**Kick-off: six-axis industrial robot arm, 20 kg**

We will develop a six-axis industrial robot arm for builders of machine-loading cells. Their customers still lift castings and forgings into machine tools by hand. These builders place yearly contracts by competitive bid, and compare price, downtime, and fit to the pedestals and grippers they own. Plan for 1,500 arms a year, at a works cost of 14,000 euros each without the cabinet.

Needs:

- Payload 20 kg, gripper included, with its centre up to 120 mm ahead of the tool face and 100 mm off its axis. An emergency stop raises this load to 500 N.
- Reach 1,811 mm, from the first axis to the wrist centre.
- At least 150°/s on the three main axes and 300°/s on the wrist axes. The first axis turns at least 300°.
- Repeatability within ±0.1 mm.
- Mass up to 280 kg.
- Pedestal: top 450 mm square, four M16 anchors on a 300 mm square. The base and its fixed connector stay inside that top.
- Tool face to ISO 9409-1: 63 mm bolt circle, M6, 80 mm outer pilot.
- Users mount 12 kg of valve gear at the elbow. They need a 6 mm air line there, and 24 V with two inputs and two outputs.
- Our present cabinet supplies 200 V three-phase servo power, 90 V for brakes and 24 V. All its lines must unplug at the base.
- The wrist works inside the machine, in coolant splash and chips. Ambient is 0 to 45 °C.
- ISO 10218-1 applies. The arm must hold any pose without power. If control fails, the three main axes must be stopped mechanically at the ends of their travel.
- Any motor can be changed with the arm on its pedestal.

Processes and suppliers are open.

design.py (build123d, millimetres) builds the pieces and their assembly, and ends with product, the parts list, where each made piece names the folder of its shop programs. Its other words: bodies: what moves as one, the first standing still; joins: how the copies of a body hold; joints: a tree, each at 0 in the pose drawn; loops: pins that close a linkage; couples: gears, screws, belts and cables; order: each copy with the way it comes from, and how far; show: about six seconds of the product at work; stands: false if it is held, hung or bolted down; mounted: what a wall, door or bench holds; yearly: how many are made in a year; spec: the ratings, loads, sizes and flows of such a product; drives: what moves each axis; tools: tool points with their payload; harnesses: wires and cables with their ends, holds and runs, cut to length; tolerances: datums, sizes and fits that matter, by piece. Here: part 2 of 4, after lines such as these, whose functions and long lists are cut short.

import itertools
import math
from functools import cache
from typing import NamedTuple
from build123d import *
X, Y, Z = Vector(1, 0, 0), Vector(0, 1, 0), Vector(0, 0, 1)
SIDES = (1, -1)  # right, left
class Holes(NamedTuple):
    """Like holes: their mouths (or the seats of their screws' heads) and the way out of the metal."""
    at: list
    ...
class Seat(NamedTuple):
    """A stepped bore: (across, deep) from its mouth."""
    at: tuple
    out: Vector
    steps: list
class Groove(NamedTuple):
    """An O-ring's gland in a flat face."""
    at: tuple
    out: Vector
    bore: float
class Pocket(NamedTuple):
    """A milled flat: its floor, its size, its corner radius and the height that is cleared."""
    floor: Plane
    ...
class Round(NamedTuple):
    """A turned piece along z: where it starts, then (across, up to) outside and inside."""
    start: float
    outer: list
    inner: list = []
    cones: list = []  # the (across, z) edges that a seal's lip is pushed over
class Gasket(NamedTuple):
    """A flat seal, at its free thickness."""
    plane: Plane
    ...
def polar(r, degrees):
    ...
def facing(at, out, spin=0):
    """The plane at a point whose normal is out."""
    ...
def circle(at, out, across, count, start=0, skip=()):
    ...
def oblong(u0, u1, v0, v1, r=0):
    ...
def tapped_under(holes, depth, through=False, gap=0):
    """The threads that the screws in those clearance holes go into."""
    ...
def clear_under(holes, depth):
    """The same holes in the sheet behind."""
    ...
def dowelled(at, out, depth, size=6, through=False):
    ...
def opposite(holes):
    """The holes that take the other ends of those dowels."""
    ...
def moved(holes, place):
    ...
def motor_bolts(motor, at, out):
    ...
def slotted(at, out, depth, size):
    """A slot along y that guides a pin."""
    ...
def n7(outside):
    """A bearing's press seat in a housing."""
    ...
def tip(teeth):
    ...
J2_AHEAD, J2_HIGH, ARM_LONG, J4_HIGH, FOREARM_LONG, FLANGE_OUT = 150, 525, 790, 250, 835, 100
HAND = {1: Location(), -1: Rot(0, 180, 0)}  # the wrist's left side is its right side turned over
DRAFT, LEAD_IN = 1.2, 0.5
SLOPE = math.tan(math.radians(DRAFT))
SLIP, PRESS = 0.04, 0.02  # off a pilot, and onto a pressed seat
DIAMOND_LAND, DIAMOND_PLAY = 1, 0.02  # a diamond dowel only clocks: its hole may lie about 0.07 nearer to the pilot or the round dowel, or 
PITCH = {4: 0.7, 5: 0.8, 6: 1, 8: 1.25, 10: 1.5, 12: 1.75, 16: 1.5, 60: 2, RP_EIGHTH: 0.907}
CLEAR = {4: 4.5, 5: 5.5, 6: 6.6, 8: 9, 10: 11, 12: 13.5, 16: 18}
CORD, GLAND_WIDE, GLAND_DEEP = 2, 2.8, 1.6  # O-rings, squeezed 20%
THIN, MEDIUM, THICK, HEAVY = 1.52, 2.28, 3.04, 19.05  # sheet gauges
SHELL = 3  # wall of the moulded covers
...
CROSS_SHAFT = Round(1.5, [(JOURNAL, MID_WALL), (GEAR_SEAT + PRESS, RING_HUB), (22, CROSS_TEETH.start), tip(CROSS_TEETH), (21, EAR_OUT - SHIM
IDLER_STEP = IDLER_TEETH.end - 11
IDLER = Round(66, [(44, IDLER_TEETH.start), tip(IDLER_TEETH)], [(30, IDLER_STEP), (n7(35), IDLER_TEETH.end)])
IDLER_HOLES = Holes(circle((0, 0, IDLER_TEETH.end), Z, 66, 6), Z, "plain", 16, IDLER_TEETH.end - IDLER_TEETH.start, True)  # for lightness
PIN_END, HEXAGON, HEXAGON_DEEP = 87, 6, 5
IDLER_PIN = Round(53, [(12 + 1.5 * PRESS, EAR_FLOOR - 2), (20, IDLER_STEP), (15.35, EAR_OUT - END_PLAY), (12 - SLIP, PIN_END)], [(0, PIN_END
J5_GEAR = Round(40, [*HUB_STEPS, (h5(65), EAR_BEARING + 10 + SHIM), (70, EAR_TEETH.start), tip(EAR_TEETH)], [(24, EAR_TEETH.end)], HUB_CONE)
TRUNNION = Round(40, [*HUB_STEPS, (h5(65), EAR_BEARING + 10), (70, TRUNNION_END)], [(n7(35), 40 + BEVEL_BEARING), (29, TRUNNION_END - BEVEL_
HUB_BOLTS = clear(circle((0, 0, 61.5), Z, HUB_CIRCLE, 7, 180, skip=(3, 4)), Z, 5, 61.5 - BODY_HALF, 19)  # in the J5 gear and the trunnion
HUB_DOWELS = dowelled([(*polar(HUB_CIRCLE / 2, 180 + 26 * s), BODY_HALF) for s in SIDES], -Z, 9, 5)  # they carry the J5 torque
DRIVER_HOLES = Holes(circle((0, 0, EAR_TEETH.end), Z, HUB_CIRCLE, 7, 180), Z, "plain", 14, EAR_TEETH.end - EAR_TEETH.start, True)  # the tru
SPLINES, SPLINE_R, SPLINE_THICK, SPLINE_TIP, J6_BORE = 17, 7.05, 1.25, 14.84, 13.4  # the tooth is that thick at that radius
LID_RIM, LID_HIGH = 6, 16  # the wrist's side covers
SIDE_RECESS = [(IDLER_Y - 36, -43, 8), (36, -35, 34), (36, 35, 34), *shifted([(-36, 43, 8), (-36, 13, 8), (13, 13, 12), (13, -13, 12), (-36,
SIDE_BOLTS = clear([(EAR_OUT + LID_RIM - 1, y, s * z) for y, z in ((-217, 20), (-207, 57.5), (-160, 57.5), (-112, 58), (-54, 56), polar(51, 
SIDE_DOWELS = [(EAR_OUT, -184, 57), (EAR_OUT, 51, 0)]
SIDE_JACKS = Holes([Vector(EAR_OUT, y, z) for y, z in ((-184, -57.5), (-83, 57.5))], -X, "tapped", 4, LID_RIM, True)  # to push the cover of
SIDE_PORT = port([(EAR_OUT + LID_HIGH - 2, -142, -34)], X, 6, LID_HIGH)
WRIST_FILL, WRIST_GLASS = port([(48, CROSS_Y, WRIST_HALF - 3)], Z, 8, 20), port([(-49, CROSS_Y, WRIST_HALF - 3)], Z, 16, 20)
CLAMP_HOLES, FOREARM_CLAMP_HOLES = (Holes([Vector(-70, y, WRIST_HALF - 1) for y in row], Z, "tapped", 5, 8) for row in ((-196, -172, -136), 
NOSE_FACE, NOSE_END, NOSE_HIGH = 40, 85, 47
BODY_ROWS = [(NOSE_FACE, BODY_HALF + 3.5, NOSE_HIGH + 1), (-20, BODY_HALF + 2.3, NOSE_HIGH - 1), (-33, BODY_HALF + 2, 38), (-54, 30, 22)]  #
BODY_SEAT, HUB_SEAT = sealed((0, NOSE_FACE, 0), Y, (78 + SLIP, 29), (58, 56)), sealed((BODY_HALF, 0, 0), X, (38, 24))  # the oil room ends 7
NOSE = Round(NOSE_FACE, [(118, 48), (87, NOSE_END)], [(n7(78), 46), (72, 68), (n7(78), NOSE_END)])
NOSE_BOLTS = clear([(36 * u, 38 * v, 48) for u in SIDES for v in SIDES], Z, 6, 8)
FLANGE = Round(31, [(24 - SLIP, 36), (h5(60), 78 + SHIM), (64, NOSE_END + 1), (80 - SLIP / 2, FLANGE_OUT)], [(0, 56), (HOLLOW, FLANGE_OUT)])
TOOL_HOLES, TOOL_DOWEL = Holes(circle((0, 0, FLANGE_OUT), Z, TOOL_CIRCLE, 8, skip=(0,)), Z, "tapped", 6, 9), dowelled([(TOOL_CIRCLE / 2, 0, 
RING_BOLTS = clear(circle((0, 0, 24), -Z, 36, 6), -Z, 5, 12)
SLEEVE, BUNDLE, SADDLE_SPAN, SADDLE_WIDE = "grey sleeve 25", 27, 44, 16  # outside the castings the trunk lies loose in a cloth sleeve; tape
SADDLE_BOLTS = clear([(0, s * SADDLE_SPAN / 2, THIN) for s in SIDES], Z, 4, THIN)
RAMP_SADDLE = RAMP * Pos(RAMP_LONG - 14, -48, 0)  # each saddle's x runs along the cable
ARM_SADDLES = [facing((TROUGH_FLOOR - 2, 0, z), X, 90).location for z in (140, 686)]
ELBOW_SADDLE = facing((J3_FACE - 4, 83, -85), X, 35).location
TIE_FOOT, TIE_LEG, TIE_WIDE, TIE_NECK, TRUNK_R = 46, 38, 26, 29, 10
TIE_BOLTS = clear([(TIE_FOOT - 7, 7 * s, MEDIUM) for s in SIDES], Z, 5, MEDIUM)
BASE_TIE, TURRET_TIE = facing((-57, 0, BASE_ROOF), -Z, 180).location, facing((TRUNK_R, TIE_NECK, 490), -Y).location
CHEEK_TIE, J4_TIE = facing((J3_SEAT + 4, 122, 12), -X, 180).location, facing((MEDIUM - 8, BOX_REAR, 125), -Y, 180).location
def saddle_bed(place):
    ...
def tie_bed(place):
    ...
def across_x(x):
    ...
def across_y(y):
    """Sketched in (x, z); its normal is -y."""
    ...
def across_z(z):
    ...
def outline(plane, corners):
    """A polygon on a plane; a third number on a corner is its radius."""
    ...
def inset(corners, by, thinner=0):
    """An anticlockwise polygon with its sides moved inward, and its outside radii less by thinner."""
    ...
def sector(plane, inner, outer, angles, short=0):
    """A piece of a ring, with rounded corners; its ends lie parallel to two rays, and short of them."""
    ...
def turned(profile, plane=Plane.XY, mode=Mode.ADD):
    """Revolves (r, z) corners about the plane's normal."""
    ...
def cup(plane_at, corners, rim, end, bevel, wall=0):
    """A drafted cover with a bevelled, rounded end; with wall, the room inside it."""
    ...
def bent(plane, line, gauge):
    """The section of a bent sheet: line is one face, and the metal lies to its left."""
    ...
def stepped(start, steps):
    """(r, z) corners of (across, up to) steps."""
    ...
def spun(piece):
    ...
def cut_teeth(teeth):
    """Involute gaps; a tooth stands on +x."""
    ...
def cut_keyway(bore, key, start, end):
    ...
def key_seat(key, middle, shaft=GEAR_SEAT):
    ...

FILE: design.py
def spline_corners(tight=0):
    """The spline's teeth, with 30 degree flanks, from the shaft's root to the hub's; one stands on +x."""
    flank = [Vector(SPLINE_R + above, (SPLINE_THICK + tight) / 2 - above * math.tan(math.radians(30))) for above in (-0.55, 0.45)]
    tooth = [Vector(p.X, -p.Y) for p in flank] + flank[::-1]
    return [tuple(p.rotate(Axis.Z, 360 * k / SPLINES))[:2] for k in range(SPLINES) for p in tooth]


def pitch_of(holes):
    return holes.pitch or PITCH[holes.size]


def drill_depth(holes):
    """How far the drill's full diameter goes."""
    return holes.drilled or holes.depth + (0 if holes.through else 2 * pitch_of(holes) if holes.kind == "tapped" else 1)


def drill_size(holes):
    return CLEAR[holes.size] if holes.kind == "clear" else round(holes.size - (pitch_of(holes) if holes.kind == "tapped" else 0.2 * (holes.kind == "reamed")) + 0.001, 1)


def seat_lead(seat):
    """The radius and depth of the edge that leads into a seat."""
    glanded = seat.steps[0][1] == GLAND_DEEP
    return seat.steps[glanded][0] / 2, GLAND_DEEP * glanded


def machine(*features):
    """Bores seats, mills glands and flats, and drills, taps and reams holes in the piece that is being built."""
    down, up = (Align.CENTER, Align.CENTER, Align.MAX), (Align.CENTER, Align.CENTER, Align.MIN)
    for feature in features:
        if isinstance(feature, Seat):
            r, deep = seat_lead(feature)
            wall = [q for p in stepped(0, feature.steps) for q in ([(r + LEAD_IN, deep), (r, deep + LEAD_IN)] if p == (r, deep) else [p])]
            turned([(0, 0), *wall, (0, wall[-1][1])], facing(feature.at, -feature.out), Mode.SUBTRACT)
        elif isinstance(feature, Groove):
            turned(oblong(feature.bore / 2, feature.bore / 2 + GLAND_WIDE, 0, GLAND_DEEP), facing(feature.at, -feature.out), Mode.SUBTRACT)
        elif isinstance(feature, Pocket):
            extrude(outline(feature.floor, oblong(-feature.long / 2, feature.long / 2, -feature.wide / 2, feature.wide / 2, feature.corner)), feature.high, mode=Mode.SUBTRACT)
        else:
            with Locations(*[facing(p, feature.out) for p in feature.at]):
                if feature.kind != "clear":
                    Cylinder(feature.size / 2, feature.depth, align=down, mode=Mode.SUBTRACT)
                if feature.kind == "clear" or not feature.through:
                    Cylinder(drill_size(feature) / 2, drill_depth(feature), align=down, mode=Mode.SUBTRACT)
                if feature.sink[0]:
                    Cylinder(feature.sink[0] / 2, feature.sink[1], align=up, mode=Mode.SUBTRACT)


def gasket_holes(gasket):
    """Where screws and dowels pass a gasket, and how wide."""
    return [(tuple(gasket.plane.to_local_coords(at))[:2], drill_size(holes) if holes.kind == "clear" else holes.size + 0.5) for holes in gasket.passed for at in holes.at]


def flat_gasket(gasket):
    with BuildPart() as sheet:
        with BuildSketch(gasket.plane):
            add(outline(Plane.XY, gasket.rim))
            add(outline(Plane.XY, gasket.window), mode=Mode.SUBTRACT)
            for at, across in gasket_holes(gasket):
                with Locations(at):
                    Circle(across / 2, mode=Mode.SUBTRACT)
        extrude(amount=gasket.thick)
    return sheet.part


def handed(feature, side):
    """A feature of the wrist's right side, on that side."""
    if isinstance(feature, Seat):
        return feature._replace(at=(HAND[side] * Pos(feature.at)).position, out=feature.out * side)
    return moved(feature, HAND[side])


def lug(bolt, room, axis, reach, deep=12):
    """A cast lug that lies against the inside of a cover, under one of its screws."""
    at = bolt.at[0]
    with BuildPart() as block:
        extrude(outline(Plane(at - axis * 8, x_dir=(bolt.out - axis * bolt.out.dot(axis)), z_dir=axis), oblong(-SHELL - deep, 4, -9, 9, 3)), 8 + reach)
        add(room, mode=Mode.INTERSECT)
    return block.part


# ================================================================ Base
@cache
def base_skin():
    half, toe = FOOT / 2, (FOOT - ANCHORS) / 2
    quarter = [(FOOT_NOTCH, 72, 12), (half, 88, 12), (half, half, toe), (88, half, 12), (72, FOOT_NOTCH, 12)]
    foot = [(*tuple(Vector(u, v).rotate(Axis.Z, 90 * k))[:2], r) for k in range(4) for u, v, r in quarter]
    side, slant = PANEL_WIDE / 2, math.radians(180 - J1_STOP)
    flank = [(-y * math.tan(slant) - TONGUE / 2 / math.cos(slant), y, 2) for y in (PANEL_BACK, 3 - DOG_FACE)] + [(30, -132, 0)]
    with BuildPart() as sole:  # four toes that blend into the cone
        extrude(outline(Plane.XY, foot), FOOT_HIGH + 10, taper=2 * DRAFT)
        with BuildSketch():
            with Locations(*[(s * TOE_LOBE[0], TOE_LOBE[1]) for s in SIDES]):
                Circle(TOE_LOBE_R)
        extrude(amount=FOOT_HIGH + 10, taper=2 * DRAFT)
        turned([(0, 0), (250, 0), (250, FOOT_HIGH), (166.7, FOOT_HIGH, 8), (165.5, FOOT_HIGH + 10), (0, FOOT_HIGH + 10)], mode=Mode.INTERSECT)
    with BuildPart() as base:
        turned(BASE_CONE)
        extrude(outline(across_y(PANEL_BACK), oblong(-side, side, -1, BASE_HIGH)), 20, mode=Mode.SUBTRACT)
        extrude(outline(across_y(PANEL_BACK), [(-side - 4, 0), (side + 4, 0), (side, PANEL_HIGH, 10), (-side, PANEL_HIGH, 10)]), -100)
        for y, r in ((-105, 8), (PANEL_BACK, 5)):
            fillet([base.edges().sort_by_distance((s * side, y, PANEL_HIGH / 2))[0] for s in SIDES], r)
        extrude(outline(across_y(PANEL_BACK), inset(PLATE, -1)), PANEL_BACK - PLATE_SEAT - GASKET_GAP)
        add(sole.part)
        extrude(outline(across_y(PANEL_BACK), [(-58, PANEL_HIGH - 6), (58, PANEL_HIGH - 6), (16, J1_LUG_FOOT, 6), (-16, J1_LUG_FOOT, 6)]), -30)  # the J1 lug's foot
        extrude(outline(across_z(PANEL_HIGH), flank + [(-u, v, r) for u, v, r in flank[::-1]]), J1_LUG_TOP - PANEL_HIGH)
    return base.part


@cache
def base_room():
    with BuildPart() as room:
        turned(BASE_ROOM)
        extrude(outline(across_y(-60), WINDOW), 115)
        boss = facing(FRAME_EARTH.at[0], Y)
        turned([(0, -2.5), (7.5, -2.5), (9, 6), (0, 6)], boss, Mode.SUBTRACT)
        extrude(outline(boss.offset(3), oblong(-20, 11, -11, 20, 8)), 18, mode=Mode.SUBTRACT)
    return room.part


PIPE_THREADS, BASE_TIE_THREADS = tapped_under(PIPE_BOLTS, 9), tapped_under(moved(TIE_BOLTS, BASE_TIE), 10)
PANEL_THREADS = tapped_under(PLATE_BOLTS, 10, gap=GASKET_GAP)


def make_base():
    with BuildPart() as base:
        add(base_skin())
        add(base_room(), mode=Mode.SUBTRACT)
        split(bisect_by=across_y(LOCATING_FACE))
        machine(J1_CASE_SEAT, PIPE_PILOT, J1_CASE_BOLTS, CASE_DOWELS["J1"], ANCHOR_HOLES, LIFTING_THREADS, J1_OUTLET, FRAME_EARTH, PIPE_THREADS, BASE_TIE_THREADS, PANEL_THREADS)
    return base.part


AIR_INLET, EARTH_HOLE = (Holes([Vector(x, PLATE_FACE, z)], -Y, "tapped", size, THICK, True) for (x, z), size in ((AIR_AT, 12), (EARTH_AT, 5)))


def make_connector_plate():
    with BuildPart() as plate:
        with BuildSketch(across_y(PLATE_SEAT)):
            add(outline(Plane.XY, PLATE))
            for window in (SOCKET_WINDOW, CELLS_WINDOW, BLANK_WINDOW):
                add(outline(Plane.XY, window), mode=Mode.SUBTRACT)
            with Locations(AIR_AT):
                Circle(6.25, mode=Mode.SUBTRACT)
        extrude(amount=THICK)
        machine(PLATE_BOLTS, HOLDER_BOLTS, EARTH_HOLE, *[clear_under(holes, THICK) for holes in (LID_BOLTS, SOCKET_BOLTS, BLANK_BOLTS)])
    return plate.part


PLATE_GASKET = Gasket(across_y(PLATE_SEAT + GASKET_GAP), GASKET, PLATE, WINDOW, [PLATE_BOLTS])
BLANK_GASKET, LID_GASKET = Gasket(across_y(PLATE_FACE), GASKET, BLANK, BLANK_WINDOW, [BLANK_BOLTS]), Gasket(across_y(PLATE_FACE), GASKET, LID, CELLS_WINDOW, [LID_BOLTS])


def make_plate_gasket():
    return flat_gasket(PLATE_GASKET)


def make_blank_gasket():
    return flat_gasket(BLANK_GASKET)


def make_lid_gasket():
    return flat_gasket(LID_GASKET)


def make_blank_plate():
    with BuildPart() as plate:
        extrude(outline(across_y(LID_SEAT), BLANK), MEDIUM)
        machine(BLANK_BOLTS)
    return plate.part


def make_battery_lid():
    with BuildPart() as lid:
        extrude(outline(across_y(LID_SEAT), LID), THICK)
        machine(LID_BOLTS)
    return lid.part


def make_cable_pipe():
    with BuildPart() as pipe:
        spun(PIPE)
        machine(PIPE_BOLTS)
    return pipe.part


# ================================================================ Turret
@cache
def shoulder_body(wall=0):
    return cup(across_x, SHOULDER_COVER, SEAM, SHOULDER_END, SHOULDER_BEVEL, wall)


@cache
def shoulder_trim():
    """All that lies beyond the shoulder cover's rim: it steps round the turret and the J1 motor."""
    rim = SEAM - 1
    with BuildPart() as trim:
        extrude(outline(across_z(250), [(SHOULDER_REAR_RIM, -200), (SHOULDER_REAR_RIM, 70), (rim, 100), (rim, 350), (120, 350), (120, -200)]), 500)
        extrude(outline(across_y(60), [(GUSSET_TOE - 2, 250), (120, 250), (120, 482), (rim + 1, 482), (GUSSET_TOE - 2, 362)]), -290)
        extrude(outline(across_z(250), [(-180, -69, 24), (0, -78), (0, 78), (-180, 69, 24)]), 135)
    return trim.part


def make_shoulder_cover():
    with BuildPart() as cover:
        add(shoulder_body())
        add(shoulder_body(SHELL), mode=Mode.SUBTRACT)
        add(shoulder_trim(), mode=Mode.SUBTRACT)
        machine(*SHOULDER_BOLTS)
    return cover.part


@cache
def turret_skin():
    with BuildPart() as gusset:
        extrude(outline(across_x(SEAM + 2), [(100, 291), (149, 291, 8), (159, 362, 40), (249, 477), (238, 484), (128, 347), (100, 340)]), GUSSET_TOE - SEAM - 2)
        extrude(outline(across_y(90), [(GUSSET_TOE - 1, 361), (SEAM + 3, 482), (SEAM + 3, 500), (GUSSET_TOE - 1, 500)]), -200, mode=Mode.SUBTRACT)
    with BuildPart() as turret:
        turned(TURRET_DISC)
        turned(BARREL, facing((0, J2_AHEAD, J2_HIGH), X))
        extrude(outline(across_x(SEAM), UPRIGHT), J2_FACE - 4 - SEAM, taper=DRAFT)
        fillet([turret.edges().sort_by_distance((J2_FACE, y, 395))[0] for y in (44, 185)], 8)
        add(gusset.part)
        pad = oblong(-J1_OFFSET - 67, -J1_OFFSET + 67, -67, 67, 22)
        loft([outline(across_z(z), inset(pad, by)) for z, by in ((300, 26), (326, 0), (J1_SEAT, 0))], ruled=True)
        for at in BRACKET_BOLTS.at:
            turned([(0, TURRET_TOP - 2), (12, TURRET_TOP - 2), (10, LEDGE_TOP), (0, LEDGE_TOP)], facing((at.X, at.Y, 0), Z))
        extrude(outline(Plane(TURRET_TIE), oblong(21, TIE_FOOT + 1, -TIE_WIDE / 2, TIE_WIDE / 2, 4)), -30)
        turned([(0, 120), (15, 120), (13, 152, 2), (0, 152)], facing((0, J1_INLET.at[0].Y, J1_INLET.at[0].Z), X))
        extrude(outline(across_x(SEAM + 3), [(29, GUARD_TOP - MEDIUM), (56, GUARD_TOP - MEDIUM), (52, J2_HIGH), (29, 540, 4)]), 16)  # under the guard's tongue
        short, root = BLOCK_LONG / 2 + J2_PAD.thick, J2_FACE - 6
        extrude(sector(facing((root - 32, J2_AHEAD, J2_HIGH), X), 108, J2_STOP_R + 29, J2_LUG, short - 5), 33, taper=DRAFT)  # the J2 lug's root
        extrude(sector(facing((root, J2_AHEAD, J2_HIGH), X), J2_STOP_R - 6, J2_STOP_R + 26, J2_LUG, short), LUG_TIP - root, taper=DRAFT)
        for bolt, reach in zip(SHOULDER_BOLTS, (17, 22)):
            add(lug(bolt, shoulder_body(SHELL), X, reach, 10))
    return turret.part


@cache
def turret_room():
    with BuildPart() as room:
        turned(BARREL_ROOM, facing((0, J2_AHEAD, J2_HIGH), X))
        extrude(outline(across_x(SEAM - 1), inset(UPRIGHT_ROOM, 2)), UPRIGHT_WEB - SEAM + 1, taper=2 * DRAFT)
    return room.part


J1_MOTOR_THREADS, J2_MOTOR_THREADS = tapped_under(J1_MOTOR_BOLTS, 18), tapped_under(J2_MOTOR_BOLTS, 18)
POST_THREADS, TURRET_TIE_THREADS = tapped_under(BRACKET_BOLTS, 11), tapped_under(moved(TIE_BOLTS, TURRET_TIE), 10)
TURRET_LUG_THREADS = [*[tapped_under(bolt, 11, True) for bolt in SHOULDER_BOLTS[:2]], tapped_under(GUARD_TOP_BOLT, 10)]
DOG_THREADS = tapped_under(DOG_BOLTS, 25)._replace(pitch=2)


def make_turret():
    with BuildPart() as turret:
        add(turret_skin())
        add(turret_room(), mode=Mode.SUBTRACT)
        machine(J1_CARRIER_SEAT, J1_MOTOR_SEAT, J2_CARRIER_SEAT, J2_MOTOR_SEAT, DOG_STEP)
        machine(J1_CARRIER_BOLTS, J2_CARRIER_BOLTS, CARRIER_DOWELS["J1"], CARRIER_DOWELS["J2"], J1_INLET, J2_INLET, DOG_THREADS, HOIST_THREAD)
        machine(J1_MOTOR_THREADS, J2_MOTOR_THREADS, POST_THREADS, TURRET_TIE_THREADS, *TURRET_LUG_THREADS)
    return turret.part


def make_stop_dog():
    with BuildPart() as dog:
        extrude(outline(across_y(DOG_FACE), DOG), -HEAVY)
        machine(DOG_BOLTS)
    return dog.part


def make_centre_gear():
    with BuildPart() as gear:
        spun(CENTRE_GEAR)
        cut_teeth(CENTRE_PINION)
        cut_teeth(CENTRE_WHEEL)
    return gear.part


def motor_gear(piece, teeth, motor):
    """A gear that is keyed on a motor's shaft and drawn against its end by a screw."""
    with BuildPart() as gear:
        spun(piece)
        cut_teeth(teeth)
        cut_keyway(motor.shaft, motor.key, piece.start, motor.shaft_long - 4)
    return gear.part


def make_j1_pinion():
    return motor_gear(J1_PINION, J1_PINION_TEETH, LARGE)


def make_j2_input_gear():
    return motor_gear(J2_INPUT, J2_INPUT_TEETH, LARGE)


def make_j3_input_gear():
    return motor_gear(J3_INPUT, J3_INPUT_TEETH, MIDDLE)


def make_j4_pinion():
    return motor_gear(J4_PINION, J4_PINION_TEETH, SMALL)


CLINCH_HOLES = clear_under(GUARD_BOLTS, THICK)._replace(kind="plain", size=8.7)  # for M6 clinch nuts


def make_cable_bracket():
    back, run = GUARD_BACK + MEDIUM, polar(RAMP_LONG, -RAMP_FALL)
    with BuildPart() as bracket:
        extrude(bent(across_y(-14), [(-38, LEDGE_TOP), (RAMP_FROM, LEDGE_TOP), (RAMP_FROM + run[0], LEDGE_TOP + run[1])], THICK), 70)
        extrude(outline(across_z(LEDGE_TOP - 1), oblong(-50, 44, -56, 0, 10)), 6, mode=Mode.SUBTRACT)
        extrude(bent(across_x(-38), [(back, 408), (back, LEDGE_TOP), (-70, LEDGE_TOP)], THICK), 72)
        x, y, z = FINGER_NECK
        extrude(bent(across_x(x), [(-70, LEDGE_TOP), (y, LEDGE_TOP), (y, z + 10)], THICK), FINGER_WIDE / 2, both=True)
        with BuildSketch(across_y(y)):
            with Locations(*[(x + s * FINGER_WIDE / 2, z) for s in SIDES]):
                RectangleRounded(10, 10, 1.5)
        extrude(amount=THICK, mode=Mode.SUBTRACT)
        machine(BRACKET_BOLTS, CLINCH_HOLES, clear_under(moved(SADDLE_BOLTS, RAMP_SADDLE), THICK))
    return bracket.part


TAB_HOLE = Holes([Vector(SHOULDER_BOLTS[2].at[0].X + (SHELL + 4) * SLOPE, GUARD_BACK, SHOULDER_BOLTS[2].at[0].Z)], -Y, "plain", 7.1, MEDIUM, True)  # for an M5 clinch bush


def make_cable_guard():
    left, middle = SHOULDER_REAR_RIM + 1, TAB_HOLE.at[0].Z
    with BuildPart() as guard:
        extrude(bent(across_x(left), [(72, 612), (24, GUARD_TOP), (GUARD_BACK, GUARD_TOP), (GUARD_BACK, GUARD_LOW)], MEDIUM), GUARD_RIGHT - left)
        extrude(outline(across_z(GUARD_TOP - 10), oblong(SEAM - 2, 60, 16, 90)), 80, mode=Mode.SUBTRACT)
        extrude(outline(across_y(GUARD_BACK), [(GUARD_TAB, middle - 14, 4), (left, middle - 14), (left, middle + 14), (GUARD_TAB, middle + 14, 4)]), -MEDIUM)
        extrude(outline(across_z(GUARD_TOP), [(SEAM + 3, 10), (SEAM + 19, 10), (SEAM + 19, 45, 4), (SEAM + 3, 45, 4)]), -MEDIUM)
        machine(GUARD_BOLTS, GUARD_TOP_BOLT, TAB_HOLE)
    return guard.part


def make_cable_saddle():
    side, end, top = BUNDLE / 2, SADDLE_SPAN / 2 + 5.5, BUNDLE - 0.4
    with BuildPart() as saddle:
        extrude(bent(Plane.YZ, [(-end, 0), (-side, 0), (-side, top - 6.5), (6.5 - side, top), (side - 6.5, top), (side, top - 6.5), (side, 0), (end, 0)], THIN), SADDLE_WIDE / 2, both=True)
        machine(SADDLE_BOLTS)
    return saddle.part


def make_tie_bracket():
    with BuildPart() as bracket:
        extrude(bent(Plane.XZ, [(0, TIE_LEG), (0, 0), (TIE_FOOT, 0)], MEDIUM), TIE_WIDE / 2, both=True)
        with BuildSketch(Plane.YZ):  # a neck and a slot for the tie
            with Locations(*[(s * TIE_WIDE / 2, TIE_NECK) for s in SIDES]):
                RectangleRounded(10, 8, 1.5)
            with Locations((0, TIE_NECK - 9)):
                RectangleRounded(9, 4, 1.5)
        extrude(amount=MEDIUM, mode=Mode.SUBTRACT)
        machine(TIE_BOLTS)
    return bracket.part


# ================================================================ Upper arm
def arm_plan(x):
    """The upper arm seen along its axes: hub, waist and head, blended."""
    with BuildSketch(across_x(x)) as plan:
        Circle(HUB_R)
        with Locations((0, ARM_LONG)):
            Circle(HEAD_R)
        hub, head = polar(HUB_R, 14), polar(HEAD_R, -12)
        flank = [hub, (WAIST, hub[1] + (hub[0] - WAIST) / math.tan(math.radians(14)), 500),
                 (WAIST, ARM_LONG + head[1] - (head[0] - WAIST) / math.tan(math.radians(12)), 400), (head[0], ARM_LONG + head[1])]
        add(outline(Plane.XY, flank + [(-c[0], *c[1:]) for c in flank[::-1]]))
    return plan.sketch

@cache
def arm_skin():
    with BuildPart() as arm:
        extrude(arm_plan(ARM_IN + 2), ARM_OUT - ARM_IN + 5, taper=DRAFT)
        extrude(outline(Plane.XZ, [(c[1], c[0], *c[2:]) for c in ARM_SIDE] + [(300, ARM_SIDE[-1][0]), (300, ARM_SIDE[0][0])]), 200, both=True, mode=Mode.SUBTRACT)
        fillet([e for e in arm.edges() if e.bounding_box().min.X > ARM_IN + 10 and not (e.geom_type == GeomType.LINE and abs(e.tangent_at(0).Y) > 0.99)], 11)
        fillet(arm.faces().sort_by(Axis.X)[0].edges(), 5)
        for at, r in ((J2_CASE_SEAT.at, 113), (J3_CASE_SEAT.at, HEAD_R - 8)):
            turned(oblong(0, r, 0, 6), facing(at, X))
        side = J3_STOP_WIDE / 2
        extrude(outline(J3_STOP, oblong(-side, side, -side, side, 3)), J3_STOP_HIGH, taper=DRAFT)
        fillet([e for e in arm.edges().filter_by_position(Axis.X, J3_STOP.origin.X - 0.1, J3_STOP.origin.X + 0.1) if (e @ 0.5 - J3_STOP.origin).length < J3_STOP_WIDE * 0.68], 3)
        turned([(0, -BOSS_HIGH), (15, -BOSS_HIGH, 3), (17, 6), (0, 6)], facing((ARM_IN, *polar(BOSS_R, BOSS_ANGLE)), X))
        rib = Plane((ARM_IN, 0, 0), x_dir=(0, *polar(1, BOSS_ANGLE)), z_dir=(0, *polar(1, BOSS_ANGLE + 90)))
        extrude(outline(rib, [(J2_STOP_R + 18, -4), (BOSS_R, -4), (BOSS_R, 20), (BOSS_R - 14, 20, 10)]), 8, both=True)
        half = TROUGH_WIDE / 2
        extrude(outline(across_z(30), [(TROUGH_FLOOR, -half, 2), (250, -half - 2), (250, half + 2), (TROUGH_FLOOR, half, 2)]), 760, mode=Mode.SUBTRACT)
    return arm.part


@cache
def arm_room():
    with BuildPart() as room:
        extrude(outline(across_x(ARM_IN + 2 + ARM_WALL), ARM_ROOM), TROUGH_FLOOR - ARM_IN - 2 - 2 * ARM_WALL)
        fillet([e for face in room.faces().filter_by(Axis.X) for e in face.edges()], 8)
        extrude(outline(Plane.XZ, HEAD_ROOM), 52, both=True)
        for z in CORE_HOLES:
            turned(oblong(0, CORE_HOLE / 2, ARM_IN, ARM_IN + 20), facing((0, 0, z), X))
        extrude(outline(J2_STOP.offset(-35), oblong(-BLOCK_LONG / 2 - 20, BLOCK_LONG, -BLOCK_WIDE / 2 - 12, BLOCK_WIDE * 1.5, 18)), 60, mode=Mode.SUBTRACT)  # solid behind both stops
        extrude(outline(Plane.XZ, oblong(ARM_IN, HEAD_ROOM[0][0], J3_STOP.origin.Z - J3_STOP_WIDE, ARM_LONG, 8)), 70, both=True, mode=Mode.SUBTRACT)
    return room.part


HEAD_THREADS, ARM_COVER_THREADS = tapped_under(J3_CASE_BOLTS, 18), tapped_under(ARM_COVER_BOLTS, 11)
STOP_THREADS = tapped_under(moved(STOP_BOLTS, J2_STOP.location), 26)
TROUGH_THREADS = [tapped_under(moved(SADDLE_BOLTS, place), 10, True) for place in ARM_SADDLES]


def make_upper_arm():
    with BuildPart() as arm:
        add(arm_skin())
        add(arm_room(), mode=Mode.SUBTRACT)
        machine(J2_CASE_SEAT, J3_CASE_SEAT, J2_CASE_BOLTS, J2_OUTLETS, J3_OUTLET, STOP_POCKET, EARTH_BED, *map(saddle_bed, ARM_SADDLES))
        machine(CASE_DOWELS["J2"], CASE_DOWELS["J3"], HEAD_THREADS, STOP_THREADS, ARM_EARTH, ARM_COVER_THREADS, *TROUGH_THREADS)
    return arm.part


def make_stop_block():
    with BuildPart() as block:
        with BuildSketch():
            RectangleRounded(BLOCK_LONG, BLOCK_WIDE, TENON_CORNER)
        extrude(amount=TENON)
        with BuildSketch(across_z(TENON)):
            Rectangle(BLOCK_LONG, BLOCK_WIDE)
        extrude(amount=BLOCK_HIGH - TENON)
        chamfer(block.faces().sort_by(Axis.Z)[0].edges(), LEAD_IN)
        machine(STOP_BOLTS)
    return block.part


def rubber_pad(pad):
    with BuildPart() as rubber:
        with BuildSketch():
            Rectangle(pad.long, pad.wide)
        extrude(amount=pad.thick)
    return rubber.part


def make_stop_pad():
    return rubber_pad(J2_PAD)


def make_elbow_stop_pad():
    return rubber_pad(J3_PAD)


def make_arm_cover():
    with BuildPart() as cover:
        extrude(bent(across_z(ARM_COVER_FROM), [(ARM_OUT, 48), (ARM_OUT, 32), (ARM_OUT + 9, 21), (ARM_OUT + 9, -21), (ARM_OUT, -32), (ARM_OUT, -48)], THIN), ARM_COVER_TO - ARM_COVER_FROM)
        machine(ARM_COVER_BOLTS)
    return cover.part


# ================================================================ Elbow
@cache
def elbow_cover_body(wall=0):
    return cup(across_x, ELBOW_COVER, ELBOW_RIM, ELBOW_END, 10, wall)


@cache
def elbow_cover_trim():
    """All that lies beyond the J3 motor cover's rim, which runs aslant beside the apron."""
    with BuildPart() as trim:
        rim = [(-90, 420), (-70, 58, 8), (2, -80, 6), (ELBOW_RIM, -83, 6), (ELBOW_RIM, -420), (150, -420), (150, 420)]
        extrude(outline(across_y(APRON_BACK + 5), rim), 400, dir=(0, *polar(1, 30)), both=True)
    return trim.part


def make_elbow_cover():
    with BuildPart() as cover:
        add(elbow_cover_body())
        add(elbow_cover_body(SHELL), mode=Mode.SUBTRACT)
        add(elbow_cover_trim(), mode=Mode.SUBTRACT)
        machine(*ELBOW_BOLTS)
    return cover.part


@cache
def hood_body(wall=0):
    return cup(across_y, HOOD, BOX_REAR, HOOD_END, 5, wall)


@cache
def hood_trim():
    with BuildPart() as trim:
        extrude(outline(across_y(BOX_REAR - 1), oblong(-250, 80, 50, 400)), -100)
        extrude(outline(across_x(-50), [(100, 167, 6), (BOX_REAR, 163.5), (BOX_REAR, 200), (100, 196, 6)]), 130)  # cable notch
    return trim.part


def make_motor_hood():
    with BuildPart() as hood:
        add(hood_body())
        add(hood_body(SHELL), mode=Mode.SUBTRACT)
        add(hood_trim(), mode=Mode.SUBTRACT)
        machine(*HOOD_BOLTS)
    return hood.part


def make_elbow_apron():
    cheek, left = J3_FACE - 2, -60
    with BuildPart() as apron:
        extrude(bent(across_x(left), [(44, 148), (APRON_BACK, APRON_HIGH), (APRON_BACK, APRON_LOW), (-42, APRON_LOW)], THIN), cheek - 4 - left)
        extrude(outline(across_y(-100), [(left, APRON_HIGH - 6), (8, APRON_LOW + 5), (53, APRON_LOW + 5), (53, -90), (left, -90)]), -70, mode=Mode.SUBTRACT)
        extrude(bent(across_z(APRON_LOW + 8), [(60, APRON_BACK), (cheek + THIN, APRON_BACK), (cheek + THIN, -60)], THIN), APRON_HIGH - APRON_LOW - 16)
        turned(oblong(0, 69, cheek - 1, cheek + 5), facing((0, 0, 0), X), Mode.SUBTRACT)
        machine(APRON_BOLTS)
    return apron.part


def cheek_rib(start, end, toe, crest):
    run, half, face = Vector(0, *end) - Vector(0, *start), RIB_WIDE / 2, J3_SEAT + 2
    side = [(-1, half + RIB_ROOT + 0.5), (0, half + RIB_ROOT + 0.5), (0, half, RIB_ROOT), (RIB_HIGH, half - RIB_HIGH * SLOPE)]
    with BuildPart() as rib:
        extrude(outline(Plane((face, *start), x_dir=-X, z_dir=run), side + [(u, -v, *r) for u, v, *r in side[::-1]]), run.length)
        extrude(outline(across_z(0), [(face + 1, toe), *crest, (face - RIB_HIGH, BOX_REAR), (face - RIB_HIGH, BOX_FLOOR), (face + 1, BOX_FLOOR)]), J4_HIGH, mode=Mode.INTERSECT)
    return rib.part


@cache
def casing_skin():
    x, _, z = J4_MOTOR_AT
    with BuildPart() as web:  # closes the cover's side, but for the trunk's way in
        extrude(outline(across_x(ELBOW_RIM + 1), ELBOW_COVER), 11)
        extrude(outline(across_x(0), [(-100, -68), (90, -68), (110, 45), (170, 72), (170, 200), (-100, 200)]), 60, mode=Mode.SUBTRACT)
        extrude(outline(across_x(0), [(-32, -112, 10), (60, -112, 6), (30, -72, 6), (-32, -72, 10)]), 60, mode=Mode.SUBTRACT)
    with BuildPart() as casing:
        extrude(outline(across_y(BOX_REAR), GEARBOX), BOX_REAR - BOX_SPLIT)
        fillet(casing.faces().sort_by(Axis.Y)[0].edges(), 7)
        extrude(outline(across_x(J3_SEAT + 2), CHEEK), J3_FACE - J3_SEAT - 4, taper=DRAFT)
        fillet(casing.edges().sort_by_distance((J3_SEAT, BOX_REAR, 120))[0], 8)
        fillet(casing.edges().sort_by_distance((J3_FACE, 30, 117))[0], 2.5)
        extrude(outline(across_x(J3_SEAT), oblong(-66, 66, -66, 66, 22)), 4)
        turned(oblong(0, 64, J3_FACE - 6, J3_FACE), facing((0, 0, 0), X))
        add(web.part)
        for rib in CHEEK_RIBS:
            add(cheek_rib(*rib))
        short, root = J3_STOP_WIDE / 2 + J3_PAD.thick, J3_FACE - 5
        extrude(sector(across_x(root), J3_STOP_R - 15, J3_STOP_R + 20, J3_LUG, short - 10), 27, taper=DRAFT)  # the J3 lug's root
        extrude(sector(across_x(root), J3_STOP_R - 13, J3_STOP_R + 18, J3_LUG, short - 1), LUG_TIP - root, taper=DRAFT)
        extrude(outline(across_x(J3_SEAT + 2), APRON_RIB), 8)
        extrude(outline(across_y(BOX_FLOOR), oblong(x - 42, x + 40, z - 42, z + 44, 8)), BOX_FLOOR - J4_SEAT)
        extrude(outline(across_z(324), oblong(-34, 34, 182, BOX_SPLIT - 10, 8)), PAD_TOP - 324)
        for start, end, top, side in BOX_STEPS:
            extrude(outline(across_x(x + 4), oblong(start, end, z + 8, top, 4)), side - x - 4, taper=DRAFT)
        for bolt in ELBOW_BOLTS:
            add(lug(bolt, elbow_cover_body(SHELL), X, 13, 10))
        for bolt in HOOD_BOLTS:
            add(lug(bolt, hood_body(SHELL), Y, 8))
    return casing.part


@cache
def casing_room():
    with BuildPart() as room:
        extrude(outline(across_y(BOX_FLOOR), inset(GEARBOX, BOX_WALL)), BOX_FLOOR - BOX_SPLIT - 8)
        fillet(room.faces().sort_by(Axis.Y)[0].edges(), 4)
        turned([(0, BOX_FLOOR), (56, BOX_FLOOR), (55, J4_REAR + 13, 2), (0, J4_REAR + 13)], facing((0, 0, J4_HIGH), Y), Mode.SUBTRACT)  # the rear bearing's boss
    return room.part


J3_MOTOR_THREADS, J4_MOTOR_THREADS = tapped_under(J3_MOTOR_BOLTS, 18), tapped_under(J4_MOTOR_BOLTS, 14)
BOX_THREADS, BOX_DOWEL_HOLES, APRON_THREADS = tapped_under(BOX_BOLTS, 17), dowelled(BOX_DOWELS, Y, 10), tapped_under(APRON_BOLTS, 11)
CHEEK_SADDLE_THREADS = tapped_under(moved(SADDLE_BOLTS, ELBOW_SADDLE), 11)
CHEEK_TIE_THREADS, J4_TIE_THREADS = (tapped_under(moved(TIE_BOLTS, place), 10) for place in (CHEEK_TIE, J4_TIE))
CASING_LUG_THREADS = [*[tapped_under(bolt, 11, True) for bolt in ELBOW_BOLTS], *[tapped_under(bolt, 10.5) for bolt in HOOD_BOLTS]]


def make_elbow_casing():
    with BuildPart() as casing:
        add(casing_skin())
        add(casing_room(), mode=Mode.SUBTRACT)
        machine(J3_CARRIER_SEAT, J3_CARRIER_GLAND, J3_MOTOR_SEAT, J4_MOTOR_SEAT, J4_REAR_SEAT, *REAR_SEATS, saddle_bed(ELBOW_SADDLE), tie_bed(CHEEK_TIE))
        machine(J3_CARRIER_BOLTS, CARRIER_DOWELS["J3"], BOX_DOWEL_HOLES, J3_INLET, TOOL_PORT, AIR_PORT, PAD_HOLES, FLANK_HOLES)
        machine(J3_MOTOR_THREADS, J4_MOTOR_THREADS, BOX_THREADS, APRON_THREADS, CHEEK_SADDLE_THREADS, CHEEK_TIE_THREADS, J4_TIE_THREADS, *CASING_LUG_THREADS)
    return casing.part


@cache
def gearbox_cover_skin():
    with BuildPart() as cover:
        extrude(outline(across_y(BOX_SPLIT), GEARBOX), BOX_SPLIT - BOX_FRONT, taper=DRAFT)
        fillet(cover.faces().sort_by(Axis.Y)[-1].edges(), 1.5)
        turned([(0, BOX_FRONT - 2), (72, BOX_FRONT - 2), (71, BOX_NOSE, 2), (0, BOX_NOSE)], facing((0, 0, J4_HIGH), Y))
    return cover.part


COVER_DOWEL_HOLES = dowelled(BOX_DOWELS, -Y, 8)


def make_gearbox_cover():
    with BuildPart() as cover:
        add(gearbox_cover_skin())
        machine(J4_FRONT_SEAT, *FRONT_SEATS, BOX_BOLTS, BOX_JACKS, COVER_DOWEL_HOLES, J4_FILL, J4_VENT, J4_DRAIN, J4_GLASS)
    return cover.part


def wheel_blank(teeth, bore):
    return Round(teeth.start, [tip(teeth)], [(bore, teeth.end)])


def keyed_wheel(teeth, bore, key):
    with BuildPart() as wheel:
        spun(wheel_blank(teeth, bore))
        cut_teeth(teeth)
        cut_keyway(bore, key, teeth.start, teeth.end)
    return wheel.part


def make_j4_first_wheel():
    return keyed_wheel(FIRST_WHEEL, GEAR_SEAT, KEY)


def make_j4_second_wheel():
    return keyed_wheel(SECOND_WHEEL, WHEEL_SEAT, WHEEL_KEY)


FIRST_KEY, SECOND_KEY, CROSS_KEY = key_seat("Short key", FIRST_WHEEL.end - 6.5), key_seat("Wheel key", SECOND_WHEEL.end - 9, WHEEL_SEAT), key_seat("Ring key", (MID_WALL + RING_HUB) / 2)


def pinion_shaft(piece, teeth, seat):
    with BuildPart() as shaft:
        spun(piece)
        cut_teeth(teeth)
        machine(seat)
    return shaft.part


def make_j4_first_shaft():
    return pinion_shaft(FIRST_SHAFT, FIRST_PINION, FIRST_KEY)


def make_j4_second_shaft():
    return pinion_shaft(SECOND_SHAFT, SECOND_PINION, SECOND_KEY)


def make_j4_hollow_shaft():
    with BuildPart() as shaft:
        spun(J4_SHAFT)
        cut_teeth(J4_WHEEL)
        machine(ROOT_BOLTS, ROOT_DOWEL)
    return shaft.part


def make_j4_seal_sleeve():
    with BuildPart() as sleeve:
        spun(J4_SLEEVE)
    return sleeve.part


# ================================================================ Forearm and wrist
def limb(rows):
    """A loft along y through rounded sections whose top and bottom fall away from the parting at x = 0."""
    sections = []
    for y, wide, high, r in rows:
        low = high - wide * SLOPE
        sections.append(outline(across_y(y), [(0, -high), (wide, -low, r), (wide, low, r), (0, high), (-wide, low, r), (-wide, -low, r)]))
    with BuildPart() as body:
        loft(sections, ruled=True)
    return body.part


@cache
def forearm_skin():
    with BuildPart() as forearm:
        add(limb(FOREARM_ROWS))
        extrude(outline(across_x(HATCH_SEAT), HATCH), 2)
    return forearm.part


@cache
def forearm_room():
    inside = [(y, wide - FOREARM_WALL, high - FOREARM_WALL, max(r - FOREARM_WALL, 8)) for y, wide, high, r in FOREARM_ROWS[2:-1]]
    with BuildPart() as room:
        add(limb([(ROOT + 30, 44, 44, 42), *inside, (JOINT - 42, *inside[-1][1:]), (JOINT - 28, 68, 48.5, 8), (JOINT + 8, 68, 48.5, 8)]))
        extrude(outline(across_x(-60), HATCH_WAY), -30)
        turned(oblong(GROMMET_HOLE / 2, EAR_OUT, -FOREARM_WALL, 0), facing((0, BULKHEAD, 0), Y), Mode.SUBTRACT)
        x, y, z = FOREARM_CLAMP_HOLES.at[0]
        extrude(outline(across_y(y - 10), oblong(x - 20, x + 7, z - 14, z + 10, 4)), y - JOINT, mode=Mode.SUBTRACT)  # a rib keeps the clamps' threads blind
    return room.part


J4_SHAFT_ON_FORE = facing((0, -FOREARM_LONG, 0), Y).location
ROOT_THREADS, JOINT_THREADS = tapped_under(moved(ROOT_BOLTS, J4_SHAFT_ON_FORE), 22), tapped_under(WRIST_BOLTS, 20)
JOINT_DOWEL_HOLES, HATCH_THREADS = dowelled(WRIST_DOWELS, Y, 10), tapped_under(HATCH_BOLTS, 15, True, GASKET_GAP)
ROOT_DOWEL_HOLE = opposite(moved(ROOT_DOWEL, J4_SHAFT_ON_FORE))


def make_forearm():
    with BuildPart() as forearm:
        add(forearm_skin())
        add(forearm_room(), mode=Mode.SUBTRACT)
        machine(ROOT_SEAT, SLEEVE_GLAND, ROOT_THREADS, ROOT_DOWEL_HOLE, JOINT_THREADS, JOINT_DOWEL_HOLES, HATCH_THREADS, TUBE_DRAIN, FOREARM_CLAMP_HOLES)
    return forearm.part


@cache
def hatch_body(wall=0):
    with BuildPart() as body:
        add(cup(across_x, inset(HATCH, 12), HATCH_RIM, HATCH_RIM - HATCH_HIGH, 5, wall))
        if not wall:
            extrude(outline(across_x(HATCH_RIM), HATCH), -SHELL, taper=DRAFT)
            flange = min(body.faces().filter_by(Axis.X), key=lambda face: abs(face.center().X - HATCH_RIM + SHELL))
            fillet(flange.inner_wires()[0].edges(), SHELL / 2)
    return body.part


@cache
def hatch_trim():
    with BuildPart() as trim:
        extrude(outline(across_x(HATCH_RIM), inset(HATCH, -90)), 100)
    return trim.part


def make_forearm_hatch():
    with BuildPart() as hatch:
        add(hatch_body())
        add(hatch_body(SHELL), mode=Mode.SUBTRACT)
        add(hatch_trim(), mode=Mode.SUBTRACT)
        machine(HATCH_BOLTS)
    return hatch.part


HATCH_GASKET = Gasket(across_x(HATCH_SEAT - GASKET), GASKET, HATCH, inset(HATCH, 14), [HATCH_BOLTS])


def make_hatch_gasket():
    return flat_gasket(HATCH_GASKET)


def ear_plan(rear, less=0):
    """The wrist seen along J5."""
    high, end = WRIST_HALF - less, EAR_R - less
    return [(rear, -high, 4), (THROAT, -high, 300), (end, 1 - end, end - 1.5), (end, end - 1, end - 1.5), (THROAT, high, 300), (rear, high, 4)]


@cache
def wrist_skin():
    with BuildPart() as wells:  # one ear's gear pocket, and the well of its hypoid ring
        with BuildSketch(across_x(EAR_FLOOR)):
            add(outline(Plane.XY, EAR_POCKET))
        extrude(amount=30, taper=-DRAFT)
        extrude(outline(across_x(MID_WALL), RING_WELL), EAR_FLOOR - MID_WALL + 1, taper=-DRAFT)
    with BuildPart() as wrist:
        extrude(outline(across_x(0), ear_plan(JOINT - 9)), EAR_OUT, taper=DRAFT)
        add(wells.part, mode=Mode.SUBTRACT)
        mirror(about=Plane.YZ)
        split(bisect_by=across_y(JOINT), keep=Keep.BOTTOM)
        extrude(outline(Plane.XY, oblong(-EAR_IN, EAR_IN, THROAT, 90, 5)), 70, both=True, mode=Mode.SUBTRACT)
    return wrist.part


WRIST_MOTOR_THREADS, WRIST_DOWEL_HOLES = [tapped_under(bolts, 11) for bolts in WRIST_MOTOR_BOLTS], dowelled(WRIST_DOWELS, -Y, 8)
EAR_THREADS, EAR_DOWEL_HOLES = tapped_under(SIDE_BOLTS, 9), dowelled(SIDE_DOWELS, X, 6, 4)


def make_wrist_housing():
    with BuildPart() as wrist:
        add(wrist_skin())
        machine(*WRIST_MOTOR_SEATS, *WRIST_MOTOR_THREADS, WRIST_BOLTS, WRIST_DOWEL_HOLES, WRIST_FILL, WRIST_GLASS, CLAMP_HOLES)
        for s in SIDES:
            machine(*[handed(feature, s) for feature in (EAR_SEAT, CROSS_SEAT, PIN_HOLE, EAR_THREADS, EAR_DOWEL_HOLES)])
    return wrist.part


@cache
def side_cover_skin():
    with BuildPart() as cover:
        extrude(outline(across_x(EAR_OUT + 2), ear_plan(JOINT + 16, 14)), LID_HIGH - 2, taper=10)
        fillet(cover.faces().sort_by(Axis.X)[-1].edges(), 1.5)
        extrude(outline(across_x(EAR_OUT), ear_plan(JOINT + 2, 2)), LID_RIM, taper=DRAFT)
        extrude(outline(across_x(EAR_OUT), SIDE_RECESS), LID_HIGH - LID_RIM, taper=10, mode=Mode.SUBTRACT)
    return cover.part


SIDE_SEAT = Seat((EAR_OUT, CROSS_Y, 0), -X, [(n7(35), 11), (29, 12)])
PIN_SLOT, DOWEL_SLOTS = slotted((EAR_OUT, IDLER_Y, -ECCENTRIC), -X, 7, PIN_HOLE.size), [slotted(at, -X, LID_RIM + LEAD_IN, EAR_DOWEL_HOLES.size) for at in SIDE_DOWELS]


def make_side_cover():
    with BuildPart() as cover:
        add(side_cover_skin())
        machine(SIDE_SEAT, PIN_SLOT, *DOWEL_SLOTS, SIDE_BOLTS, SIDE_JACKS, SIDE_PORT)
    return cover.part


@cache
def tilting_skin():
    with BuildPart() as body:
        loft([outline(across_y(y), oblong(-wide, wide, -high, high, 7)) for y, wide, high in BODY_ROWS], ruled=True)
    return body.part


HUB_ON_TILT, NOSE_ON_TILT = {s: facing((0, 0, 0), X * s).location for s in SIDES}, facing((0, 0, 0), Y).location
NOSE_THREADS = tapped_under(moved(NOSE_BOLTS, NOSE_ON_TILT), 14)
HUB_THREADS = {s: tapped_under(moved(HUB_BOLTS, place), 13) for s, place in HUB_ON_TILT.items()}
BODY_DOWEL_HOLES = moved(HUB_DOWELS._replace(out=Z), HUB_ON_TILT[1])


def make_tilting_body():
    with BuildPart() as body:
        add(tilting_skin())
        Box(2 * BODY_HALF, 200, 200, mode=Mode.INTERSECT)  # the two cheeks are faced
        machine(BODY_SEAT, *[handed(HUB_SEAT, s) for s in SIDES], NOSE_THREADS, *HUB_THREADS.values(), BODY_DOWEL_HOLES)
    return body.part


def make_cross_shaft():
    return pinion_shaft(CROSS_SHAFT, CROSS_TEETH, CROSS_KEY)


def make_idler():
    with BuildPart() as idler:
        spun(IDLER)
        cut_teeth(IDLER_TEETH)
        machine(IDLER_HOLES)
    return idler.part


def make_idler_pin():
    with BuildPart() as pin:
        spun(IDLER_PIN)
        turned(oblong(FREE_JOURNAL / 2, FREE_JOURNAL, IDLER_STEP, EAR_OUT), facing(X * ECCENTRIC, Z), Mode.SUBTRACT)
        with BuildSketch(across_z(PIN_END)):
            RegularPolygon((HEXAGON + SLIP) / 2, 6, major_radius=False)
        extrude(amount=-HEXAGON_DEEP, mode=Mode.SUBTRACT)
    return pin.part

def make_j5_gear():
    with BuildPart() as gear:
        spun(J5_GEAR)
        cut_teeth(EAR_TEETH)
        machine(HUB_BOLTS, HUB_DOWELS)
    return gear.part


def make_j6_gear():
    with BuildPart() as gear:
        spun(wheel_blank(EAR_TEETH, J6_BORE))
        cut_teeth(EAR_TEETH)
        extrude(outline(across_z(EAR_TEETH.start), spline_corners()), EAR_TEETH.end - EAR_TEETH.start, mode=Mode.SUBTRACT)
        machine(DRIVER_HOLES)
    return gear.part


def make_trunnion():
    with BuildPart() as trunnion:
        spun(TRUNNION)
        machine(HUB_BOLTS)
    return trunnion.part


def make_wrist_nose():
    with BuildPart() as nose:
        spun(NOSE)
        extrude(outline(Plane.XY, oblong(-BODY_HALF, BODY_HALF, -NOSE_HIGH, NOSE_HIGH)), FLANGE_OUT, mode=Mode.INTERSECT)
        machine(NOSE_BOLTS)
    return nose.part


RING_THREADS = tapped_under(RING_BOLTS, 10)


def make_tool_flange():
    with BuildPart() as flange:
        spun(FLANGE)
        machine(TOOL_HOLES, TOOL_DOWEL, RING_THREADS)
    return flange.part


# ================================================================ Bought parts
@cache
def make_screw(standard, size, long):
    r = size / 2
    if standard == "DIN906":
        head, high, key = [], 0, 5
    elif standard != "ISO7380":
        across, high, key = {4: 7, 5: 8.5, 6: 10, 8: 13, 10: 16, 12: 18, 16: 24}[size], size * (0.7 if standard == "DIN7984" else 1), {4: 3, 5: 4 - (standard == "DIN7984"), 6: 5, 8: 6, 10: 8, 12: 10, 16: 14}[size]
        head = [(across / 2, 0), (across / 2, 0.9 * high), (across / 2 - 0.1 * high, high)]
    else:
        across, high, key = {4: 7.6, 5: 9.5, 6: 10.5, 8: 14}[size], 0.55 * size, {4: 2.5, 5: 3, 6: 4, 8: 5}[size]
        head = [(across / 2, 0), (across / 2, 0.15 * high), (0.43 * across, 0.5 * high), (0.23 * across, high)]
    with BuildPart() as screw:
        turned([(0, -long), (r - 0.5, -long), (r, 0.5 - long), (r, 0), *head, (0, high)])
        with BuildSketch(across_z(high)):
            RegularPolygon(key / 2, 6, major_radius=False)
        extrude(amount=-0.55 * high or -0.4 * size, mode=Mode.SUBTRACT)
    return screw.part


def revolved(section):
    with BuildPart() as part:
        turned(section)
    return part.part


@cache
def make_flat_ring(bore, outside, thick):
    return revolved(oblong(bore / 2, outside / 2, 0, thick))


@cache
def make_lock_nut(size):
    thread, high = {4: (3.2, 5), 5: (4.7, 6.2)}[size]
    with BuildPart() as nut:
        with BuildSketch():
            RegularPolygon(size / 2 + 1.5, 6, major_radius=False)
            Circle(size / 2, mode=Mode.SUBTRACT)
        extrude(amount=thread)
        turned([(size / 2, thread), (size / 2 + 1.3, thread), (size / 2 + 0.8, high), (size / 2, high)])
    return nut.part


def make_bearing_nut():
    """Self-locking, with four slots for a socket; its face is z = 0."""
    across, high = J4_NUT
    with BuildPart() as nut:
        turned([(J4_THREAD / 2, 0), (across / 2 - 3.5, 0), (across / 2, -2), (across / 2, -high), (J4_THREAD / 2, -high)])
        with PolarLocations(across / 2, 4):
            Box(6, 7, 2 * high, mode=Mode.SUBTRACT)
    return nut.part


def make_clinch_nut():
    return revolved([(3, -0.9), (CLINCH_HOLES.size / 2, -0.9), (CLINCH_HOLES.size / 2, 0), (5.5, 0), (5.5, 4), (3, 4)])


@cache
def make_circlip():
    with BuildPart() as clip:
        turned(oblong(9.5, 11.75, -1.2, 0))
        extrude(outline(Plane.XY, oblong(0, 13, -1.5, 1.5)), -2, mode=Mode.SUBTRACT)
    return clip.part


def ring_section(bore, outside, wide, edge=LEAD_IN):
    a, b = bore / 2, outside / 2
    return [(a + edge, wide), (a, wide - edge), (a, edge), (a + edge, 0)], [(b - edge, 0), (b, edge), (b, wide - edge), (b - edge, wide)]


@cache
def make_bearing_ring(bore, outside, wide, outer):
    """The inner ring with its raceway, or the outer ring with its balls or rollers as one ridge"""
    r, ball = bore / 2 + 0.15 * (outside - bore) + 0.04 * outer, 0.06 * (outside - bore)
    race = [(r, 0), (r, wide / 2 - 2 * ball), (r - ball, wide / 2), (r, wide / 2 + 2 * ball), (r, wide)]
    return revolved(ring_section(bore, outside, wide)[outer] + race[::-1 if outer else 1])


@cache
def make_lip_seal(shaft, outside, wide):
    a, b = shaft / 2, outside / 2
    return revolved([(a + 1, 0), (b - LEAD_IN, 0), (b, LEAD_IN), (b, wide), (b - 1.5, wide), (b - 1.5, 1.5), (a + 2.5, 1.5), (a + 2.2, wide - 0.5), (a + 0.8, wide - 0.5), (a - 0.15, wide - 1.5)])


@cache
def make_o_ring(bore):
    with BuildPart() as ring:
        Torus((bore + CORD) / 2, CORD / 2)
    return ring.part


@cache
def make_dowel(size, long):
    return revolved([(0, 0), *ring_section(0, size, long)[1], (0, long)])


@cache
def make_diamond_dowel(size, long, deep):
    """Its shank is pressed to the bottom of its hole; its head is relieved along x, and bears on two narrow lands."""
    shank, head, land = (size + PRESS) / 2, (size - DIAMOND_PLAY) / 2, DIAMOND_LAND / 2
    with BuildPart() as dowel:
        turned([(0, 0), (shank - LEAD_IN, 0), (shank, LEAD_IN), (shank, deep), (head, deep), (head, long - 3 * LEAD_IN), (head - LEAD_IN, long), (0, long)])
        for s in SIDES:
            relief = [(s * land, head), (s * size / 3, 0), (s * land, -head), (s * size, -head), (s * size, head)]
            extrude(outline(across_z(deep), relief), long - deep, mode=Mode.SUBTRACT)
    return dowel.part


@cache
def make_key(name):
    size, long = KEYS[name]
    with BuildPart() as key:
        with BuildSketch():
            SlotOverall(long - 0.1, size - 0.02)
        extrude(amount=size)
    return key.part


def shaft_key(shaft, key, start, end):
    """The key that a bought shaft comes with."""
    extrude(outline(across_x(shaft / 2 - 2), oblong(0.01 - key / 2, key / 2 - 0.01, start, end, key / 2 - 0.1)), 2 + KEY_PROUD[key])


def motor_barrel(motor, start, end):
    extrude(outline(across_z(-start), [(*polar((motor.square / 2 - 1) / math.cos(math.pi / 8), 22.5 + 45 * k), 4) for k in range(8)]), start - end)


def motor_sockets(motor):
    """The mouths of the power-and-brake socket and of the encoder's, and their diameters."""
    z = (32 if motor.way > 0 else 14) - motor.brake
    return [(Vector(motor.square / 2 + 2 + d / 2, s * (d / 2 + 2), z), d) for s, d in zip(SIDES, (motor.power_d, 14))]


@cache
def make_motor_stator(motor):
    half = motor.square / 2
    with BuildPart() as stator:
        extrude(outline(Plane.XY, oblong(-half, half, -half, half, motor.square / 6)), -motor.flange)
        motor_barrel(motor, motor.flange, motor.stator)
        turned([(0, 0), (motor.pilot / 2 - 0.015, 0), (motor.pilot / 2 - 0.015, PILOT_HIGH - 0.5), (motor.pilot / 2 - 0.5, PILOT_HIGH), (0, PILOT_HIGH)])
        turned([(0, 4), *stepped(4, [(motor.shaft + 1.1, -motor.flange), (0.55 * motor.square, -motor.stator)]), (0, -motor.stator)], mode=Mode.SUBTRACT)
        machine(motor_bolts(motor, (0, 0, 0), -Z))
    return stator.part


@cache
def make_motor_rotor(motor):
    """Shaft and key, magnets, brake disc and code disc."""
    neck, disc = motor.shaft + 1, -(motor.stator + motor.brake) / 2
    steps = [(0.4 * motor.square, -motor.brake - 4), (neck, disc - 3), (0.6 * motor.square, disc + 3), (neck, 8 - motor.stator), (0.55 * motor.square - 1, -motor.flange - 0.05), (neck, 1), (motor.shaft, motor.shaft_long - 0.5)]
    with BuildPart() as rotor:
        turned([(0, -motor.brake - 6), *stepped(-motor.brake - 6, steps), (motor.shaft / 2 - 0.5, motor.shaft_long), (0, motor.shaft_long)])
        shaft_key(motor.shaft, motor.key, 6, motor.shaft_long - 5)
        if motor.tap:
            machine(shaft_thread(motor))
    return rotor.part


def shaft_thread(motor):
    return Holes([Z * motor.shaft_long], Z, "tapped", motor.tap, 3 * motor.tap)


@cache
def make_motor_brake(motor):
    disc = -(motor.stator + motor.brake) / 2
    with BuildPart() as brake:
        motor_barrel(motor, motor.stator, motor.brake)
        for mouth, d in motor_sockets(motor):
            turned([(0, 0), (d / 2, 0), (d / 2, 26, 4), (0, 26)], facing(mouth, Z * -motor.way))
            extrude(outline(across_z(mouth.Z - 6 * motor.way), oblong(motor.square / 4, mouth.X, mouth.Y - d / 2 + 2, mouth.Y + d / 2 - 2)), -16 * motor.way)
        steps = [(motor.shaft + 1.1, disc - 3.05), (0.6 * motor.square + 2, disc + 3.2), (motor.shaft + 1.1, -motor.stator)]
        turned([(0, -motor.brake), *stepped(-motor.brake, steps), (0, -motor.stator)], mode=Mode.SUBTRACT)
    return brake.part


@cache
def make_encoder_cap(motor):
    r, start, end = 0.36 * motor.square + 2, -motor.brake, -motor.long
    return revolved([(r - 2.5, start), (r, start), (r - 1, end, 6), (0, end), (0, end + 2.5), (r - 3.5, end + 2.5, 3.5)])


@cache
def make_encoder_board(motor):
    with BuildPart() as board:
        turned(oblong(0, 0.3 * motor.square, -motor.brake - 9.6, -motor.brake - 8))
        with Locations(*circle((0, 0, -motor.brake - 4), Z, 0.52 * motor.square, 3)):
            Cylinder(2, 8)
        with Locations((0, 0, -motor.brake - 10.4)):
            Box(12, 12, 1.6)
    return board.part


REDUCERS = {"J1": J1_REDUCER, "J2": J2_REDUCER, "J3": J3_REDUCER}
REDUCER_AT = {"J1": Pos(0, 0, BASE_HIGH), "J2": facing(J2_CARRIER_AT, X).location, "J3": facing((J3_FACE, 0, 0), X).location}  # on the link that holds the carrier
CASE_AT = {"J1": REDUCER_AT["J1"], "J2": facing((J2_FACE, 0, 0), X).location, "J3": facing((J3_FACE, 0, ARM_LONG), X).location}  # on the link that holds the case
CASE_HOLES = {axis: moved(holes, CASE_AT[axis].inverse()) for axis, holes in (("J1", tapped_under(J1_CASE_BOLTS, 22)), ("J2", tapped_under(J2_CASE_BOLTS, 18)), ("J3", J3_CASE_BOLTS))}
CARRIER_THREADS = {axis: tapped_under(moved(bolts, REDUCER_AT[axis].inverse()), deep)
                   for axis, bolts, deep in (("J1", J1_CARRIER_BOLTS, 16.5), ("J2", J2_CARRIER_BOLTS, 17.5), ("J3", J3_CARRIER_BOLTS, 16))}


def crank_spots(axis):
    return circle((0, 0, 0), Z, 2 * REDUCERS[axis].crank_r, 3)


def make_reducer_case(axis):
    with BuildPart() as case:
        turned(REDUCERS[axis].case)
        machine(CASE_HOLES[axis], opposite(moved(CASE_DOWELS[axis], CASE_AT[axis].inverse())))
    return case.part


def make_reducer_carrier(axis):
    crank = REDUCERS[axis].crank
    with BuildPart() as carrier:
        turned(REDUCERS[axis].carrier)
        for at in crank_spots(axis):
            steps = [(14.1, crank.start - 0.5), (tip(crank)[0] + 2, crank.end + 0.5), (14.1, crank.end + 16.05)]
            turned([(0, crank.start - 5.05), *stepped(crank.start - 5.05, steps), (0, crank.end + 16.05)], facing(at, Z), Mode.SUBTRACT)
        machine(CARRIER_THREADS[axis], opposite(moved(CARRIER_DOWELS[axis], REDUCER_AT[axis].inverse())))
    return carrier.part


@cache
def make_reducer_crank(axis):
    crank = REDUCERS[axis].crank
    with BuildPart() as shaft:
        turned([(0, crank.start - 5), *stepped(crank.start - 5, [(14, crank.start), tip(crank), (14, crank.end + 16)]), (0, crank.end + 16)])
        cut_teeth(crank)
    return shaft.part


def hypoid_lead(pair):
    """Of the pinion's thread; negative for a left hand."""
    return -pair.hand * math.pi * pair.module * pair.starts


def thread_half(pair, r, side):
    """From the middle of the pinion's thread to one flank, along the pinion."""
    return math.pi * pair.module / 4 + (pair.pitch_r - r) * math.tan(math.radians(HYPOID_FLANKS[side]))
